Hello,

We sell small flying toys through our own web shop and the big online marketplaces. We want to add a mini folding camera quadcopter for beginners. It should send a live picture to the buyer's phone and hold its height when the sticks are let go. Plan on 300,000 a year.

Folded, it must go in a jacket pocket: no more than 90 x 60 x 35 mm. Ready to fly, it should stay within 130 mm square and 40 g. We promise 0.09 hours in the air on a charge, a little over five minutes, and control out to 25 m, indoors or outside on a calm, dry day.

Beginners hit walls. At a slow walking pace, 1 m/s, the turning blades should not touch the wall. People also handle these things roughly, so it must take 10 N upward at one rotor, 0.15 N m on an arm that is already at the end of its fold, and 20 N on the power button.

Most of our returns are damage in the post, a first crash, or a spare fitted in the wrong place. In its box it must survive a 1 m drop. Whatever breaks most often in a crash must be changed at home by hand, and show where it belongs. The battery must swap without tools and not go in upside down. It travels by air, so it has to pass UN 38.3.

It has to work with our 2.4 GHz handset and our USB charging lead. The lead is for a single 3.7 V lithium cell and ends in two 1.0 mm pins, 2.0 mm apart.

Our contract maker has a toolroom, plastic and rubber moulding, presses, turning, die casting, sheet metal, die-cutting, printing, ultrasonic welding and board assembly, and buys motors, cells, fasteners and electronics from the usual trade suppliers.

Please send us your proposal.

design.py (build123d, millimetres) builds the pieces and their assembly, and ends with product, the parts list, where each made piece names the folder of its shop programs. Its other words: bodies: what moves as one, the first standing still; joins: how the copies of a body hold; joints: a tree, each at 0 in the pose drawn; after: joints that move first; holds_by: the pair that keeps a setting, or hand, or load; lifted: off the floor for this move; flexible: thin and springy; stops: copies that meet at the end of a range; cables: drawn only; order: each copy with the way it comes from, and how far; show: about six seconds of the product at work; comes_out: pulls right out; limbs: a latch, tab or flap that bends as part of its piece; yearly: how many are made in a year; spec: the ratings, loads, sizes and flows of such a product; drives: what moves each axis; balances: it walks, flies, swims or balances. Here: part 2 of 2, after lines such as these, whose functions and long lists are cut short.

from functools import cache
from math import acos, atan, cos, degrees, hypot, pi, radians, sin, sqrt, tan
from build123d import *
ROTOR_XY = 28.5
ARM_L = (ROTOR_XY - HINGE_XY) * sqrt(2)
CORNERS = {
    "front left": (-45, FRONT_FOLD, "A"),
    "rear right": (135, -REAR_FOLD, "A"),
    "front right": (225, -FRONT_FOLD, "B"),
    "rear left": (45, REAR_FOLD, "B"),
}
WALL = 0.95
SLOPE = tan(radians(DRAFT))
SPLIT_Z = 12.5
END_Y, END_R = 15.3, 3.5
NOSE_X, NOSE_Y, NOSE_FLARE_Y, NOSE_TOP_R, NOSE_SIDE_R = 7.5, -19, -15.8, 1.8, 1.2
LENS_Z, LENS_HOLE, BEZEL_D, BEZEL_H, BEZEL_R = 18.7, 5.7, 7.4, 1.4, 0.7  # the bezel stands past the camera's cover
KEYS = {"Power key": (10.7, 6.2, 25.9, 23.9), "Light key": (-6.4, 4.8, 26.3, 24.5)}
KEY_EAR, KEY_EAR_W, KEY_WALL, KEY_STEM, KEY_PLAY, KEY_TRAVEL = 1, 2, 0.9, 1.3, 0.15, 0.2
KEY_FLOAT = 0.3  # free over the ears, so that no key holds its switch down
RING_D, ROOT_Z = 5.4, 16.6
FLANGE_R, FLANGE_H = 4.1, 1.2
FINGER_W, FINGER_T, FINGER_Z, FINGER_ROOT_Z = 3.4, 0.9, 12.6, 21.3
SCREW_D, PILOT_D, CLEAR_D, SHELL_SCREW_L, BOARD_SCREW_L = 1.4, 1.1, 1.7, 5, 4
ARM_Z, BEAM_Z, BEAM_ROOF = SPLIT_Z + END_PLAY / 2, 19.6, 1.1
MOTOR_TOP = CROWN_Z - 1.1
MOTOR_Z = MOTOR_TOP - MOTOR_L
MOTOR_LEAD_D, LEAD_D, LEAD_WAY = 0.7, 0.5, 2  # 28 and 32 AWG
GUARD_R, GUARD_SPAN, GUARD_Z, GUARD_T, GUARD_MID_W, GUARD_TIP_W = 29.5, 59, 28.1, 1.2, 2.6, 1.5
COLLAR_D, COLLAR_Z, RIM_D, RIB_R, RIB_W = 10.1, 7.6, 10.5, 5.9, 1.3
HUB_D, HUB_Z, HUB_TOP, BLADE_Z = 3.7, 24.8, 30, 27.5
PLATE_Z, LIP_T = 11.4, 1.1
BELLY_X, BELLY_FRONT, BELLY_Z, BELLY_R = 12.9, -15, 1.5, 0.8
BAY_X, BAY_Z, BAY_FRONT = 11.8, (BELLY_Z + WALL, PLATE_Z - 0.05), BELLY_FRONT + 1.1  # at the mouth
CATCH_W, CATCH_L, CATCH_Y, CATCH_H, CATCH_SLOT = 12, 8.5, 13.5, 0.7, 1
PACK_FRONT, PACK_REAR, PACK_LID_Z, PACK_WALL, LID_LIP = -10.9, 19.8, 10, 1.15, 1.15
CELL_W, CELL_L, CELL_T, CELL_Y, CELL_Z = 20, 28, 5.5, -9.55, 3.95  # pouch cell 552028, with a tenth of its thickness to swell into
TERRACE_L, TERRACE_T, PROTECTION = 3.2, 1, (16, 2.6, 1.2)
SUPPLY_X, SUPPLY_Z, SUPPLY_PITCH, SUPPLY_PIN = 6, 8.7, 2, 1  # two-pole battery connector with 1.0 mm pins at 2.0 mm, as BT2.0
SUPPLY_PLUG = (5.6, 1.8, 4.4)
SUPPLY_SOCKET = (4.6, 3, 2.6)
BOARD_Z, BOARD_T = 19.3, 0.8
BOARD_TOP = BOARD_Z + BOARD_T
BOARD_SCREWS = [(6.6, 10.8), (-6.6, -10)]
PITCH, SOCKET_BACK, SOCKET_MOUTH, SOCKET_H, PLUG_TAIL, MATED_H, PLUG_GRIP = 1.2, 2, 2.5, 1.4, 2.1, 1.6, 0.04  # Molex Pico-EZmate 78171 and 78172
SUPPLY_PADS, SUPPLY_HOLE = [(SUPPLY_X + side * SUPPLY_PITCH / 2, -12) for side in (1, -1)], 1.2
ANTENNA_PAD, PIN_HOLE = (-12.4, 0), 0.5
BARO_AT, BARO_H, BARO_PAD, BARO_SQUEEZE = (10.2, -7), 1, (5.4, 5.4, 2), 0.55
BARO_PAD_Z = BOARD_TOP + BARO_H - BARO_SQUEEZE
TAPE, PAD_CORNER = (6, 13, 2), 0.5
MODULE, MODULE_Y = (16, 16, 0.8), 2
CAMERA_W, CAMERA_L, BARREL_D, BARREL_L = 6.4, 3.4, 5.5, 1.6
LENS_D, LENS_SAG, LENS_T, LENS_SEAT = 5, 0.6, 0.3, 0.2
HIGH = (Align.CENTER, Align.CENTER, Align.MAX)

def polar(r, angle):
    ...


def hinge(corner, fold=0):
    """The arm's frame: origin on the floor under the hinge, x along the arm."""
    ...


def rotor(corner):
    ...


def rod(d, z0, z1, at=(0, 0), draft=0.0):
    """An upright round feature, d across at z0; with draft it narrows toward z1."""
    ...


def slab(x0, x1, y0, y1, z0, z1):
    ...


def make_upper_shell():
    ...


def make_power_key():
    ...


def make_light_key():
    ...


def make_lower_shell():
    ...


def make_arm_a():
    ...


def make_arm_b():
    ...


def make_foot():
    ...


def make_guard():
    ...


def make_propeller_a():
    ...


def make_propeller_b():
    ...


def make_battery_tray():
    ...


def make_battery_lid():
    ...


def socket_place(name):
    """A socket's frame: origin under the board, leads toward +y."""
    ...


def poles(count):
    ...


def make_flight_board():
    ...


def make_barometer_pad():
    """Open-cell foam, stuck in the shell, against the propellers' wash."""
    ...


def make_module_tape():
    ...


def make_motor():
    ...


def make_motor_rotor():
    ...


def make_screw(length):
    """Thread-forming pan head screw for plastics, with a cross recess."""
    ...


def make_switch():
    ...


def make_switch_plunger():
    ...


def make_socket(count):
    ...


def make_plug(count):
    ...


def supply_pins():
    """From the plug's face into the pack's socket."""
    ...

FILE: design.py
def make_battery_plug():
    """A right-angle header on a stand-off: its two pins run up through it and are soldered in the flight board."""
    w, t, h = SUPPLY_PLUG
    board, tail_y = BOARD_Z - SUPPLY_Z, SUPPLY_PADS[0][1]
    with BuildPart() as part:
        add([slab(-w / 2, w / 2, BAY_FRONT, BAY_FRONT + t, -h / 2, board), *supply_pins()])
        add(slab(0.5 - w / 2, w / 2 - 0.5, BAY_FRONT, tail_y + 1, board - 2, board))
        add([rod(SUPPLY_PIN, board, board + BOARD_T + 0.5, (x - SUPPLY_X, y)) for x, y in SUPPLY_PADS])
    return part.part


def make_battery_socket():
    w, t, h = SUPPLY_SOCKET
    inside = PACK_FRONT + PACK_WALL + 0.05
    with BuildPart() as part:
        add([slab(-w / 2, w / 2, PACK_FRONT, PACK_FRONT + t, -h / 2, h / 2), slab(-w / 2 - 0.6, w / 2 + 0.6, inside, inside + 0.7, -h / 2, h / 2)])
        add([rod(0.8, -h / 2, CELL_Z + TERRACE_T + PROTECTION[2] - SUPPLY_Z, (side * SUPPLY_PITCH / 2, PACK_FRONT + t - 0.5)) for side in (1, -1)])
        add(supply_pins(), mode=Mode.SUBTRACT)
    return part.part


def make_cell():
    """A pouch with a thin sealed end for its tabs."""
    with BuildPart() as part:
        add(slab(-CELL_W / 2, CELL_W / 2, TERRACE_L, CELL_L, 0, CELL_T))
        fillet(part.edges().filter_by(Axis.Y), 1)
        add(slab(1 - CELL_W / 2, CELL_W / 2 - 1, 0, TERRACE_L, 0, TERRACE_T))
    return part.part


def make_protection_board():
    with BuildPart() as part:
        Box(*PROTECTION, align=(Align.CENTER, Align.MIN, Align.MIN))
    return part.part


def make_camera():
    """Looks along -y, with its shoulder at y = 0; the objective, focused by its maker, lies behind the aperture."""
    with BuildPart() as part:
        Box(CAMERA_W, CAMERA_L, CAMERA_W, align=(Align.CENTER, Align.MIN, Align.CENTER))
        with BuildSketch(Plane.XZ):
            Circle(BARREL_D / 2)
        extrude(amount=BARREL_L)
        with BuildSketch(Plane.XZ.offset(BARREL_L)):
            Circle(LENS_D / 2)
        extrude(amount=-LENS_SEAT, mode=Mode.SUBTRACT)
        with BuildSketch(Plane.XZ.offset(BARREL_L - LENS_SEAT)):
            Circle(1.1)
        extrude(amount=-0.8, taper=35, mode=Mode.SUBTRACT)
        with BuildSketch(Plane.XZ.offset(BARREL_L)):
            Circle(0.5)
        extrude(amount=-CAMERA_L, mode=Mode.SUBTRACT)
    return part.part


def make_lens():
    """The camera's own cover dome, in its barrel's seat: both faces have one centre, so it is of even thickness and leaves the focus alone."""
    r = ((LENS_D / 2) ** 2 + LENS_SAG**2) / (2 * LENS_SAG)
    with BuildPart() as part:
        with BuildSketch():
            with Locations((0, r - LENS_SAG - LENS_SEAT)):
                Circle(r)
                Circle(r - LENS_T, mode=Mode.SUBTRACT)
            Rectangle(LENS_D / 2, r, align=(Align.MIN, Align.MAX), mode=Mode.INTERSECT)
        revolve(axis=Axis.Y)
    return part.part


def make_video_module():
    """Hangs from z = 0, with its shield and the latch for the camera's tail underneath."""
    w, length, t = MODULE
    with BuildPart() as part:
        Box(*MODULE, align=HIGH)
        add([slab(1.5 - w / 2, w / 2 - 1, 3.5 - length / 2, length / 2 - 3, -t - 1.4, -t), slab(-3.5, 3.5, -length / 2, 2.8 - length / 2, -t - 1, -t)])
    return part.part


CAMERA_Y = NOSE_Y + WALL + (LENS_Z + CAMERA_W / 2 - SPLIT_Z + 1) * SLOPE
MODULE_Z = BOARD_Z - TAPE[2]
HAND = {hand: [c for c in CORNERS if CORNERS[c][2] == hand] for hand in "AB"}
BLADES = Rot(0, 0, 90)  # square to the arm
UPWARD = Rot(180, 0, 0)

if __name__ == "__main__":
    upper_shell, lower_shell = make_upper_shell(), make_lower_shell()
    power_key, light_key = make_power_key(), make_light_key()
    arm_a, arm_b, foot, guard = make_arm_a(), make_arm_b(), make_foot(), make_guard()
    propeller_a, propeller_b = make_propeller_a(), make_propeller_b()
    motor_a, motor_b, rotor_a, rotor_b = make_motor(), make_motor(), make_motor_rotor(), make_motor_rotor()
    shell_screw, board_screw = make_screw(SHELL_SCREW_L), make_screw(BOARD_SCREW_L)
    switch, plunger = make_switch(), make_switch_plunger()
    motor_socket, motor_plug = make_socket(2), make_plug(2)
    assembly = Compound(children=[
        Location() * upper_shell,  # Upper shell-1
        Location() * lower_shell,  # Lower shell-1
        Pos(0, KEYS["Power key"][0]) * power_key,  # Power key-1
        Pos(0, KEYS["Light key"][0]) * light_key,  # Light key-1
        *[hinge(c) * arm_a for c in HAND["A"]],  # Arm A
        *[hinge(c) * arm_b for c in HAND["B"]],  # Arm B
        *[rotor(c) * foot for c in CORNERS],  # Foot
        *[rotor(c) * guard for c in CORNERS],  # Guard
        *[rotor(c) * Pos(0, 0, MOTOR_TOP) * motor_a for c in HAND["A"]],  # Motor A
        *[rotor(c) * Pos(0, 0, MOTOR_TOP) * motor_b for c in HAND["B"]],  # Motor B
        *[rotor(c) * Pos(0, 0, MOTOR_TOP) * rotor_a for c in HAND["A"]],  # Motor rotor A
        *[rotor(c) * Pos(0, 0, MOTOR_TOP) * rotor_b for c in HAND["B"]],  # Motor rotor B
        *[rotor(c) * BLADES * propeller_a for c in HAND["A"]],  # Propeller A
        *[rotor(c) * BLADES * propeller_b for c in HAND["B"]],  # Propeller B
        *[hinge(c) * Pos(0, 0, PLATE_Z) * UPWARD * shell_screw for c in CORNERS],  # Shell screw
        Pos(0, 0, BOARD_Z) * make_flight_board(),  # Flight board-1
        *[Pos(*at, BOARD_Z) * UPWARD * board_screw for at in BOARD_SCREWS],  # Board screw
        *[Pos(0, key[0], BOARD_TOP) * switch for key in KEYS.values()],  # Switch
        *[Pos(0, key[0], BOARD_TOP) * plunger for key in KEYS.values()],  # Switch plunger
        *[socket_place(c) * motor_socket for c in CORNERS],  # Motor socket
        *[socket_place(c) * motor_plug for c in CORNERS],  # Motor plug
        socket_place("video") * make_socket(3),  # Video socket-1
        socket_place("video") * make_plug(3),  # Video plug-1
        Pos(*BARO_AT, BARO_PAD_Z) * make_barometer_pad(),  # Barometer pad-1
        Pos(0, CAMERA_Y, LENS_Z) * make_camera(),  # Camera-1
        Pos(0, CAMERA_Y - BARREL_L + LENS_SEAT, LENS_Z) * make_lens(),  # Lens-1
        Pos(0, MODULE_Y, MODULE_Z) * make_module_tape(),  # Module tape-1
        Pos(0, MODULE_Y, MODULE_Z) * make_video_module(),  # Video module-1
        Pos(SUPPLY_X, 0, SUPPLY_Z) * make_battery_plug(),  # Battery plug-1
        Location() * make_battery_tray(),  # Battery tray-1
        Location() * make_battery_lid(),  # Battery lid-1
        Pos(0, CELL_Y, CELL_Z) * make_cell(),  # Cell-1
        Pos(0, CELL_Y, CELL_Z + TERRACE_T) * make_protection_board(),  # Protection board-1
        Pos(SUPPLY_X, 0, SUPPLY_Z) * make_battery_socket(),  # Battery socket-1
    ])


# ---------------------------------------------------------------- product
UP, DOWN = [0, 0, 1], [0, 0, -1]
NUMBER = {corner: k + 1 for k, corner in enumerate(CORNERS)}
ARM = {c: f"Arm {hand}-{k + 1}" for hand in HAND for k, c in enumerate(HAND[hand])}
PROPELLER = {c: name.replace("Arm", "Propeller") for c, name in ARM.items()}
MOTOR = {c: name.replace("Arm", "Motor") for c, name in ARM.items()}
MOTOR_ROTOR = {c: name.replace("Arm", "Motor rotor") for c, name in ARM.items()}
DETENT_SWING, CATCH_SWING, GUARD_DROP = 3.3, 5.2, 32
# the turn of each rotor that leaves its blades fore and aft when its arm is folded, side by side with the others
PARKED = {f"{c} rotor": (-heading - fold) * (1 if hand == "A" else -1) % 180 for c, (heading, fold, hand) in CORNERS.items()}
BLACK, GREY = "#2b2c2e plastic", "#505255 plastic"
# hand: sense of turning seen from the shaft, plus lead, minus lead
WINDING = {"A": ("CCW", "white", "black"), "B": ("CW", "red", "blue")}
MOTOR_NAME = {hand: f"coreless brushed DC motor 615 {sense}, 3.7 V 4.5 W, 14000 rpm/V, 1.6 ohm" for hand, (sense, _, _) in WINDING.items()}
CAMERA_NAME = "camera module 0.3 MP, fixed focus, with cover dome and flex tail, 2.8 V 0.1 W"
SWITCH_NAME = "tactile switch Omron B3U-1000P, 12 V 50 mA"


def point(place, *xyz):
    return [round(v, 3) for v in (place * Pos(*xyz)).position]


def way(place, *xyz):
    return [round(v, 3) for v in ((place * Pos(*xyz)).position - place.position).normalized()]


def moulded(name, material, finish):
    return {name: {"folder": name.lower().replace(" ", "_"), "material": material, "finish": finish}}


def motor_lead(corner, k):
    """From the motor round the hollow foot, up its duct, along the beam, round the post and into pole k + 1 of the plug."""
    place, (_, fold, hand) = hinge(corner), CORNERS[corner]
    side, bend = 1 if fold > 0 else -1, 3 * MOTOR_LEAD_D + 0.1
    t, z = side * (0.4 - 0.8 * k), ROOT_Z + 1.5 + 0.75 * k
    duct, window, over, run = ARM_L - 3.65, RING_D / 2 + 0.85, ROOT_Z - 1.5, ROOT_Z - 2.2
    in_arm = [
        ((duct + 2 * bend, t, MOTOR_Z), DOWN),
        ((duct + bend, t, MOTOR_Z - bend), (-1, 0, 0)),
        ((duct, t, MOTOR_Z), UP),
        ((duct, t, over - bend), UP),
        ((duct - bend, t, over), (-1, 0, 0)),
        ((window + bend, t, run), (-1, 0, 0)),
        ((window, t, run + bend), UP),
        ((window - 0.7, side * 2.3, z), (-0.9, side, 0)),
    ]
    through = [[f"{corner} arm", point(place, *p), way(place, *d)] for p, d in in_arm]
    front = corner.startswith("front")
    neck = ((-4.7, side * 3, z), (-1, -side * 0.15, 0)) if front else ((-4.9, side * 2.38, z), (-1, 0, 0))
    plug = socket_place(corner)
    end = (poles(2)[k], PLUG_TAIL, -1.2)
    through += [["body", point(place, *neck[0]), way(place, *neck[1])], ["body", point(plug, *end), way(plug, 0, -1, 0)]]
    return {"d": MOTOR_LEAD_D, "finish": f"{WINDING[hand][1 + k]} plastic", "through": through}


def video_lead(k, colour):
    """From the plug under the board's screw and round the front rib, to a pad on the module's edge."""
    plug, run = socket_place("video"), MODULE_Z - MODULE[2] - LEAD_D / 2
    start = point(plug, poles(3)[k], PLUG_TAIL, -1.2)
    x, y, bend = -MODULE[0] / 2 - 2.7 + 0.6 * k, MODULE_Y - 1 - PITCH * k, 2
    through = [(start, [-1, 0, 0]), ([start[0] - 4, start[1], run], [-1, 0, 0]), ([x, -7, run], [0, 1, 0]), ([x, y - bend, run], [0, 1, 0]), ([0.7 - MODULE[0] / 2, y, run], [1, 0, 0])]
    return {"d": LEAD_D, "finish": f"{colour} plastic", "through": [["body", *p] for p in through]}


def cell_tab(x, metal):
    """From the pouch's sealed end to the protection board."""
    through = [([x, CELL_Y + TERRACE_L, CELL_Z + TERRACE_T + PROTECTION[2] + 1.8], [0, -1, 0]), ([x, CELL_Y + TERRACE_L - 1.8, CELL_Z + TERRACE_T + PROTECTION[2]], DOWN)]
    return {"d": 0.5, "finish": metal, "through": [["battery", *p] for p in through]}


def camera_tail():
    """The flat tail hangs in a slack bow, and runs through the front rib's notch to the module's latch connector."""
    on, latch_z = [0, 1, 0], MODULE_Z - MODULE[2] - 0.5
    through = [(CAMERA_Y + CAMERA_L, LENS_Z - 3), (-11.3, SPLIT_Z + 1.6), (-8, latch_z), (MODULE_Y - MODULE[1] / 2, latch_z)]
    return {"d": 0.2, "finish": "orange plastic", "through": [["body", [0, y, z], on] for y, z in through]}


def antenna():
    """A quarter wave of stiff wire, bent to lie along the right wall and the front."""
    x, z = ANTENNA_PAD[0] - 0.9, SPLIT_Z + 1.9
    through = [([*ANTENNA_PAD, BOARD_Z], DOWN), ([x, -3, z], [0, -1, 0]), ([x + 2, -8.5, z], [0.6, -1, 0]), ([-6, -13.6, z], [1, 0, 0]), ([2, -13.6, z], [1, 0, 0])]
    return {"d": LEAD_D, "finish": "grey plastic", "through": [["body", *p] for p in through]}


def detent(corner):
    x, y = polar(1, CORNERS[corner][0])
    place = hinge(corner)
    box = [sorted((round(v * 16.8, 2), round(v * 21.7, 2))) for v in (x, y)]
    return {"name": f"{corner} detent", "of": "Upper shell-1", "box": [[box[0][0], box[1][0], SPLIT_Z], [box[0][1], box[1][1], FINGER_ROOT_Z]],
            "at": point(place, -FLANGE_R - 0.6, 0, FINGER_ROOT_Z), "axis": way(place, 0, 1, 0), "range": [0, DETENT_SWING]}


product = {
    "name": "Pocket folding camera quadcopter",
    "yearly": 300000,
    "balances": True,
    "pieces": {
        **moulded("Upper shell", "ABS", "#434447 plastic"),
        **moulded("Lower shell", "ABS", BLACK),
        **moulded("Power key", "ABS", GREY),
        **moulded("Light key", "ABS", "#7b7d80 plastic"),
        **moulded("Arm A", "ABS", BLACK),
        **moulded("Arm B", "ABS", BLACK),
        **moulded("Foot", "ABS", BLACK),
        "Guard": {**moulded("Guard", "PP", GREY)["Guard"], "flexible": True},  # a spring clip 1.1 mm thick, which opens to let its beads pass
        **moulded("Propeller A", "PP", "#66686a plastic"),
        **moulded("Propeller B", "PP", "#66686a plastic"),
        **moulded("Battery tray", "ABS", BLACK),
        **moulded("Battery lid", "ABS", BLACK),
        "Flight board": {"folder": "flight_board", "material": "FR4", "finish": "green"},
        "Barometer pad": {"folder": "barometer_pad", "material": "foam", "finish": "black foam"},
        "Module tape": {"folder": "module_tape", "material": "foam", "finish": "white foam"},
        **{f"Motor {hand}": {"bought": name, "material": "steel", "finish": "chrome", "grams": 1.8} for hand, name in MOTOR_NAME.items()},
        **{f"Motor rotor {hand}": {"bought": name, "material": "steel", "finish": "steel", "grams": 0.07} for hand, name in MOTOR_NAME.items()},
        "Shell screw": {"bought": f"TAPPING {SCREW_D}x{SHELL_SCREW_L}"},
        "Board screw": {"bought": f"TAPPING {SCREW_D}x{BOARD_SCREW_L}"},
        "Switch": {"bought": SWITCH_NAME, "finish": "steel", "grams": 0.02},
        "Switch plunger": {"bought": SWITCH_NAME, "finish": "black plastic", "grams": 0.002},
        "Motor socket": {"bought": "connector header Molex Pico-EZmate 78171-0002, 3 A", "finish": "black plastic", "grams": 0.04},
        "Motor plug": {"bought": "connector plug Molex Pico-EZmate 78172-0002, 3 A", "finish": "white plastic", "grams": 0.03},
        "Video socket": {"bought": "connector header Molex Pico-EZmate 78171-0003, 2 A", "finish": "black plastic", "grams": 0.05},
        "Video plug": {"bought": "connector plug Molex Pico-EZmate 78172-0003, 2 A", "finish": "white plastic", "grams": 0.04},
        "Camera": {"bought": CAMERA_NAME, "finish": "black plastic", "grams": 0.3},
        "Lens": {"bought": CAMERA_NAME, "material": "acrylic", "finish": "clear", "grams": 0.01},
        "Video module": {"bought": "Wi-Fi video module 2.4 GHz with chip antenna, 3.7 V 0.6 W", "finish": "steel", "grams": 1.4},
        "Battery plug": {"bought": "battery connector header, right-angle on a stand-off, two 1.0 mm pins at 2.0 mm, 9 A", "finish": "white plastic", "grams": 0.35},
        "Battery socket": {"bought": "battery connector socket for two 1.0 mm pins at 2.0 mm, 9 A", "finish": "white plastic", "grams": 0.1},
        "Cell": {"bought": "lithium polymer pouch cell 552028, 3.7 V 220 mAh, 25C steady and 50C burst", "finish": "aluminium", "grams": 5.8},
        "Protection board": {"bought": "cell protection module 1S with thermistor, 3.7 V 10 A", "finish": "green plastic", "grams": 0.15},
    },
    "bodies": {
        "body": ["Upper shell-1", "Lower shell-1"],
        **{f"{c} arm": [ARM[c], f"Foot-{n}", MOTOR[c]] for c, n in NUMBER.items()},
        **{f"{c} propeller": [PROPELLER[c], MOTOR_ROTOR[c]] for c in CORNERS},
        **{f"{c} guard": [f"Guard-{n}"] for c, n in NUMBER.items()},
        **{key.lower(): [f"{key}-1", f"Switch plunger-{k + 1}"] for k, key in enumerate(KEYS)},
        "battery": ["Battery tray-1", "Battery lid-1", "Cell-1", "Protection board-1", "Battery socket-1"],
    },
    "joins": [
        *[[MOTOR[c], ARM[c], "press"] for c in CORNERS],
        *[[f"Foot-{n}", ARM[c], "snap"] for c, n in NUMBER.items()],
        *[[PROPELLER[c], MOTOR_ROTOR[c], "press"] for c in CORNERS],
        *[[f"Motor socket-{n}", "Flight board-1", "solder"] for n in NUMBER.values()],
        *[[f"Motor plug-{n}", f"Motor socket-{n}", "press"] for n in NUMBER.values()],
        *[[f"Switch-{n}", "Flight board-1", "solder"] for n in (1, 2)],
        ["Video socket-1", "Flight board-1", "solder"],
        ["Video plug-1", "Video socket-1", "press"],
        ["Barometer pad-1", "Upper shell-1", "glue"],
        ["Camera-1", "Upper shell-1", "glue"],
        ["Module tape-1", "Flight board-1", "glue"],
        ["Video module-1", "Module tape-1", "glue"],
        ["Battery plug-1", "Flight board-1", "solder"],
        ["Cell-1", "Battery tray-1", "glue"],
        ["Protection board-1", "Cell-1", "solder"],
        ["Battery socket-1", "Protection board-1", "solder"],
        ["Battery lid-1", "Battery tray-1", "weld"],
    ],
    # The arms fold their whole way one after the other, with the guards off and the blades parked; the pack is changed with the rear arms open.
    "joints": [
        *[{"name": f"{c} fold", "type": "hinge", "on": "body", "moves": f"{c} arm", "at": point(hinge(c), 0, 0, ARM_Z), "axis": UP if fold > 0 else DOWN,
           "range": [0, abs(fold)], "after": {f"{c} guard off": GUARD_DROP, f"{c} detent": DETENT_SWING, **PARKED}, "holds_by": [f"{c} detent", ARM[c]]} for c, (_, fold, _) in CORNERS.items()],
        *[{"name": f"{c} rotor", "type": "hinge", "on": f"{c} arm", "moves": f"{c} propeller", "at": point(rotor(c), 0, 0, MOTOR_TOP), "axis": UP if hand == "A" else DOWN}
          for c, (_, _, hand) in CORNERS.items()],
        *[{"name": f"{c} guard off", "type": "slide", "on": f"{c} arm", "moves": f"{c} guard", "at": point(rotor(c), 0, 0, COLLAR_Z), "axis": DOWN,
           "range": [0, GUARD_DROP], "comes_out": True, "lifted": True, "holds_by": [f"Guard-{n}", f"Foot-{n}"]} for c, n in NUMBER.items()],
        *[{"name": f"{key.lower()} press", "type": "slide", "on": "body", "moves": key.lower(), "at": [0, y, top], "axis": DOWN, "range": [-KEY_FLOAT, KEY_TRAVEL],
           "holds_by": [f"Switch-{k + 1}", f"Switch plunger-{k + 1}"]} for k, (key, (y, _, top, _)) in enumerate(KEYS.items())],
        {"name": "battery out", "type": "slide", "on": "body", "moves": "battery", "at": [0, END_Y, CELL_Z], "axis": [0, 1, 0], "range": [0, 28], "comes_out": True,
         "after": {"battery catch": CATCH_SWING}, "holds_by": ["battery catch", "Battery tray-1"]},
    ],
    "limbs": [
        *[detent(c) for c in CORNERS],
        {"name": "battery catch", "of": "Lower shell-1", "box": [[-CATCH_W / 2 - 0.3, CATCH_Y - CATCH_L, BELLY_Z - 0.5], [CATCH_W / 2 + 0.3, END_Y + 0.5, BAY_Z[0] + 0.5]],
         "at": [0, CATCH_Y - CATCH_L, BELLY_Z + WALL / 2], "axis": [-1, 0, 0], "range": [0, CATCH_SWING]},
    ],
    "stops": [
        *[{"joint": f"{c} fold", "at": at, "between": [ARM[c], "Upper shell-1"]} for c, (_, fold, _) in CORNERS.items() for at in (0, abs(fold))],
        *[{"joint": f"{key.lower()} press", "at": -KEY_FLOAT, "between": [f"{key}-1", "Upper shell-1"]} for key in KEYS],
        *[{"joint": f"{key.lower()} press", "at": KEY_TRAVEL, "between": [f"Switch plunger-{k + 1}", f"Switch-{k + 1}"]} for k, key in enumerate(KEYS)],
        {"joint": "battery out", "at": 0, "between": ["Battery tray-1", "Lower shell-1"]},
    ],
    # 0.68 mN m/A: hover with 34 g, at 19,600 rpm, takes 0.38 mN m and 0.59 A. With 0.12 ohm in the pack and 0.05 in each switch, a cell at 3.7 V gives
    # 24,000 rpm, 0.6 mN m for a short climb, and 1.5 times the weight; at 3.5 V it gives 1.4 times. speed: unloaded.
    "drives": [{"joint": f"{c} rotor", "by": [MOTOR[c], MOTOR_ROTOR[c]], "rated": 0.00055, "peak": 0.0015, "speed": 300000} for c in CORNERS],
    # Rails: VBAT, 3.7 V from the cell through the battery plug J5, which stands on the board: 2.6 A in hover, 3.8 A at full throttle, and
    #   with the pack's sag 8.1 A if four motors stand still on a full cell, against 9 A for the plug, 10 A for the protection and 11 A burst for the cell;
    #   +3V0, 3.0 V and 50 mA from U5, for the controller, sensors and radio; VCAM, 3.7 V and 0.16 A from Q5.
    # Motors: front left Q1, R13 and J1, rear right Q2, R14 and J2, front right Q3, R15 and J3, rear left Q4, R16 and J4; each a 5 A low-side
    #   MOSFET with a flyback diode and a shunt, a 3 A plug and two 28 AWG leads, for 0.9 A at full throttle and 2.3 A at the start.
    #   White or red is plus, on pole 1; the A motors are built to turn anticlockwise and the B motors clockwise. No brakes or encoders.
    # Sensors: gyroscope and accelerometer U2 and barometer U4 on the board's I2C bus; the four shunts on analogue inputs of U1; the camera by
    #   its flex tail to the video module, which has VCAM, ground and serial data by three leads from J6. Radio U3 has a wire antenna on J7.
    # Stop: the power key SW1, the radio's stop command and a jam make U1 drop all four gates, which resistors hold low. U1 trims the pulse width
    #   to hold each motor to a mean of 1.2 A, so 5 A in all; a standstill current in the pulses for 0.3 s is a jam. Below 3.1 V it eases off and lands.
    #   Switched off, U1 sleeps on the cell, which its protection board guards against shorts and deep discharge.
    "cables": [
        *[motor_lead(c, k) for c in CORNERS for k in (0, 1)],
        *[video_lead(k, colour) for k, colour in enumerate(("red", "black", "yellow"))],
        cell_tab(-6, "aluminium"),
        cell_tab(0, "nickel"),
        camera_tail(),
        antenna(),
    ],
    "order": [
        {"put": ["Upper shell-1"]},
        {"put": ["Power key-1", "Light key-1", "Barometer pad-1"], "from": DOWN, "travel": 16},
        {"put": ["Camera-1", "Lens-1"], "path": [[0, 2.5, 0], [0, 0, -12]]},
        {"group": "board", "steps": [
            {"put": ["Flight board-1"]},
            *[{"put": [f"Switch-{n}", f"Switch plunger-{n}"], "from": UP, "travel": 5} for n in (1, 2)],
            {"put": [*[f"Motor socket-{n}" for n in NUMBER.values()], "Video socket-1", "Battery plug-1"], "from": DOWN, "travel": 5},
        ]},
        {"put": ["@board"], "from": DOWN, "travel": 14},
        {"put": ["Board screw-1", "Board screw-2"], "from": DOWN, "travel": 14},
        # Each motor comes with its plug on, which is pushed up through the arm's root before the foot goes on.
        *[step for c, n in NUMBER.items() for step in (
            {"group": c, "steps": [{"put": [ARM[c]]}, {"put": [MOTOR[c], MOTOR_ROTOR[c]], "from": DOWN, "travel": 20}, {"put": [f"Foot-{n}"], "from": DOWN, "travel": 14}]},
            {"put": [f"@{c}"], "from": DOWN, "travel": 20},
            {"put": [f"Motor plug-{n}"], "from": DOWN, "travel": 8},
        )],
        {"put": ["Module tape-1"], "from": DOWN, "travel": 8},
        {"put": ["Video module-1"], "from": DOWN, "travel": 8},
        {"put": ["Video plug-1"], "from": DOWN, "travel": 8},
        # All is wired in the open upper shell; no lead goes to the lower one.
        {"put": ["Lower shell-1"], "from": DOWN, "travel": 20},
        {"put": [f"Shell screw-{n}" for n in NUMBER.values()], "from": DOWN, "travel": 18},
        {"put": list(PROPELLER.values()), "from": UP, "travel": 8},
        {"put": [f"Guard-{n}" for n in NUMBER.values()], "from": DOWN, "travel": 30},
        {"group": "pack", "steps": [
            {"put": ["Battery tray-1"]},
            {"put": ["Cell-1"], "from": UP, "travel": 9},
            {"put": ["Protection board-1"], "from": UP, "travel": 8},
            {"put": ["Battery socket-1"], "from": UP, "travel": 6},
            {"put": ["Battery lid-1"], "from": UP, "travel": 5},
        ]},
        {"put": ["@pack"], "from": [0, 1, 0], "travel": 32},
    ],
    "show": [
        {"move": {"power key press": KEY_TRAVEL}, "seconds": 0.3},
        {"move": {"power key press": 0}, "seconds": 0.2},
        {"move": {f"{c} rotor": 1890 for c in CORNERS}, "seconds": 3, "steady": True},
        *[step for side in ("left", "right") for step in (
            {"move": {f"{end} {side} detent": DETENT_SWING for end in ("front", "rear")}, "seconds": 0.1},
            {"move": {f"front {side} fold": 85, f"rear {side} fold": 60}, "seconds": 0.8},
            {"move": {f"{end} {side} fold": 0 for end in ("front", "rear")}, "seconds": 0.7},
            {"move": {f"{end} {side} detent": 0 for end in ("front", "rear")}, "seconds": 0.1},
        )],
    ],
    "spec": {"grams": 34, "size": [2 * (ROTOR_XY + GUARD_R), 2 * (ROTOR_XY + GUARD_R), HUB_TOP], "volts": 3.7, "watts": 9, "run_hours": 0.09,
             # a firm hand on a pod, on an arm at its stop and on the power key
             "loads": [{"on": ARM["front left"], "newtons": 10, "way": UP, "at": point(rotor("front left"), 0, 0, ARM_Z)},
                       {"joint": "front left fold", "newton_metres": 0.15}, {"on": "Power key-1", "newtons": 20, "way": DOWN, "at": [0, KEYS["Power key"][0], KEYS["Power key"][2]]}]},
}
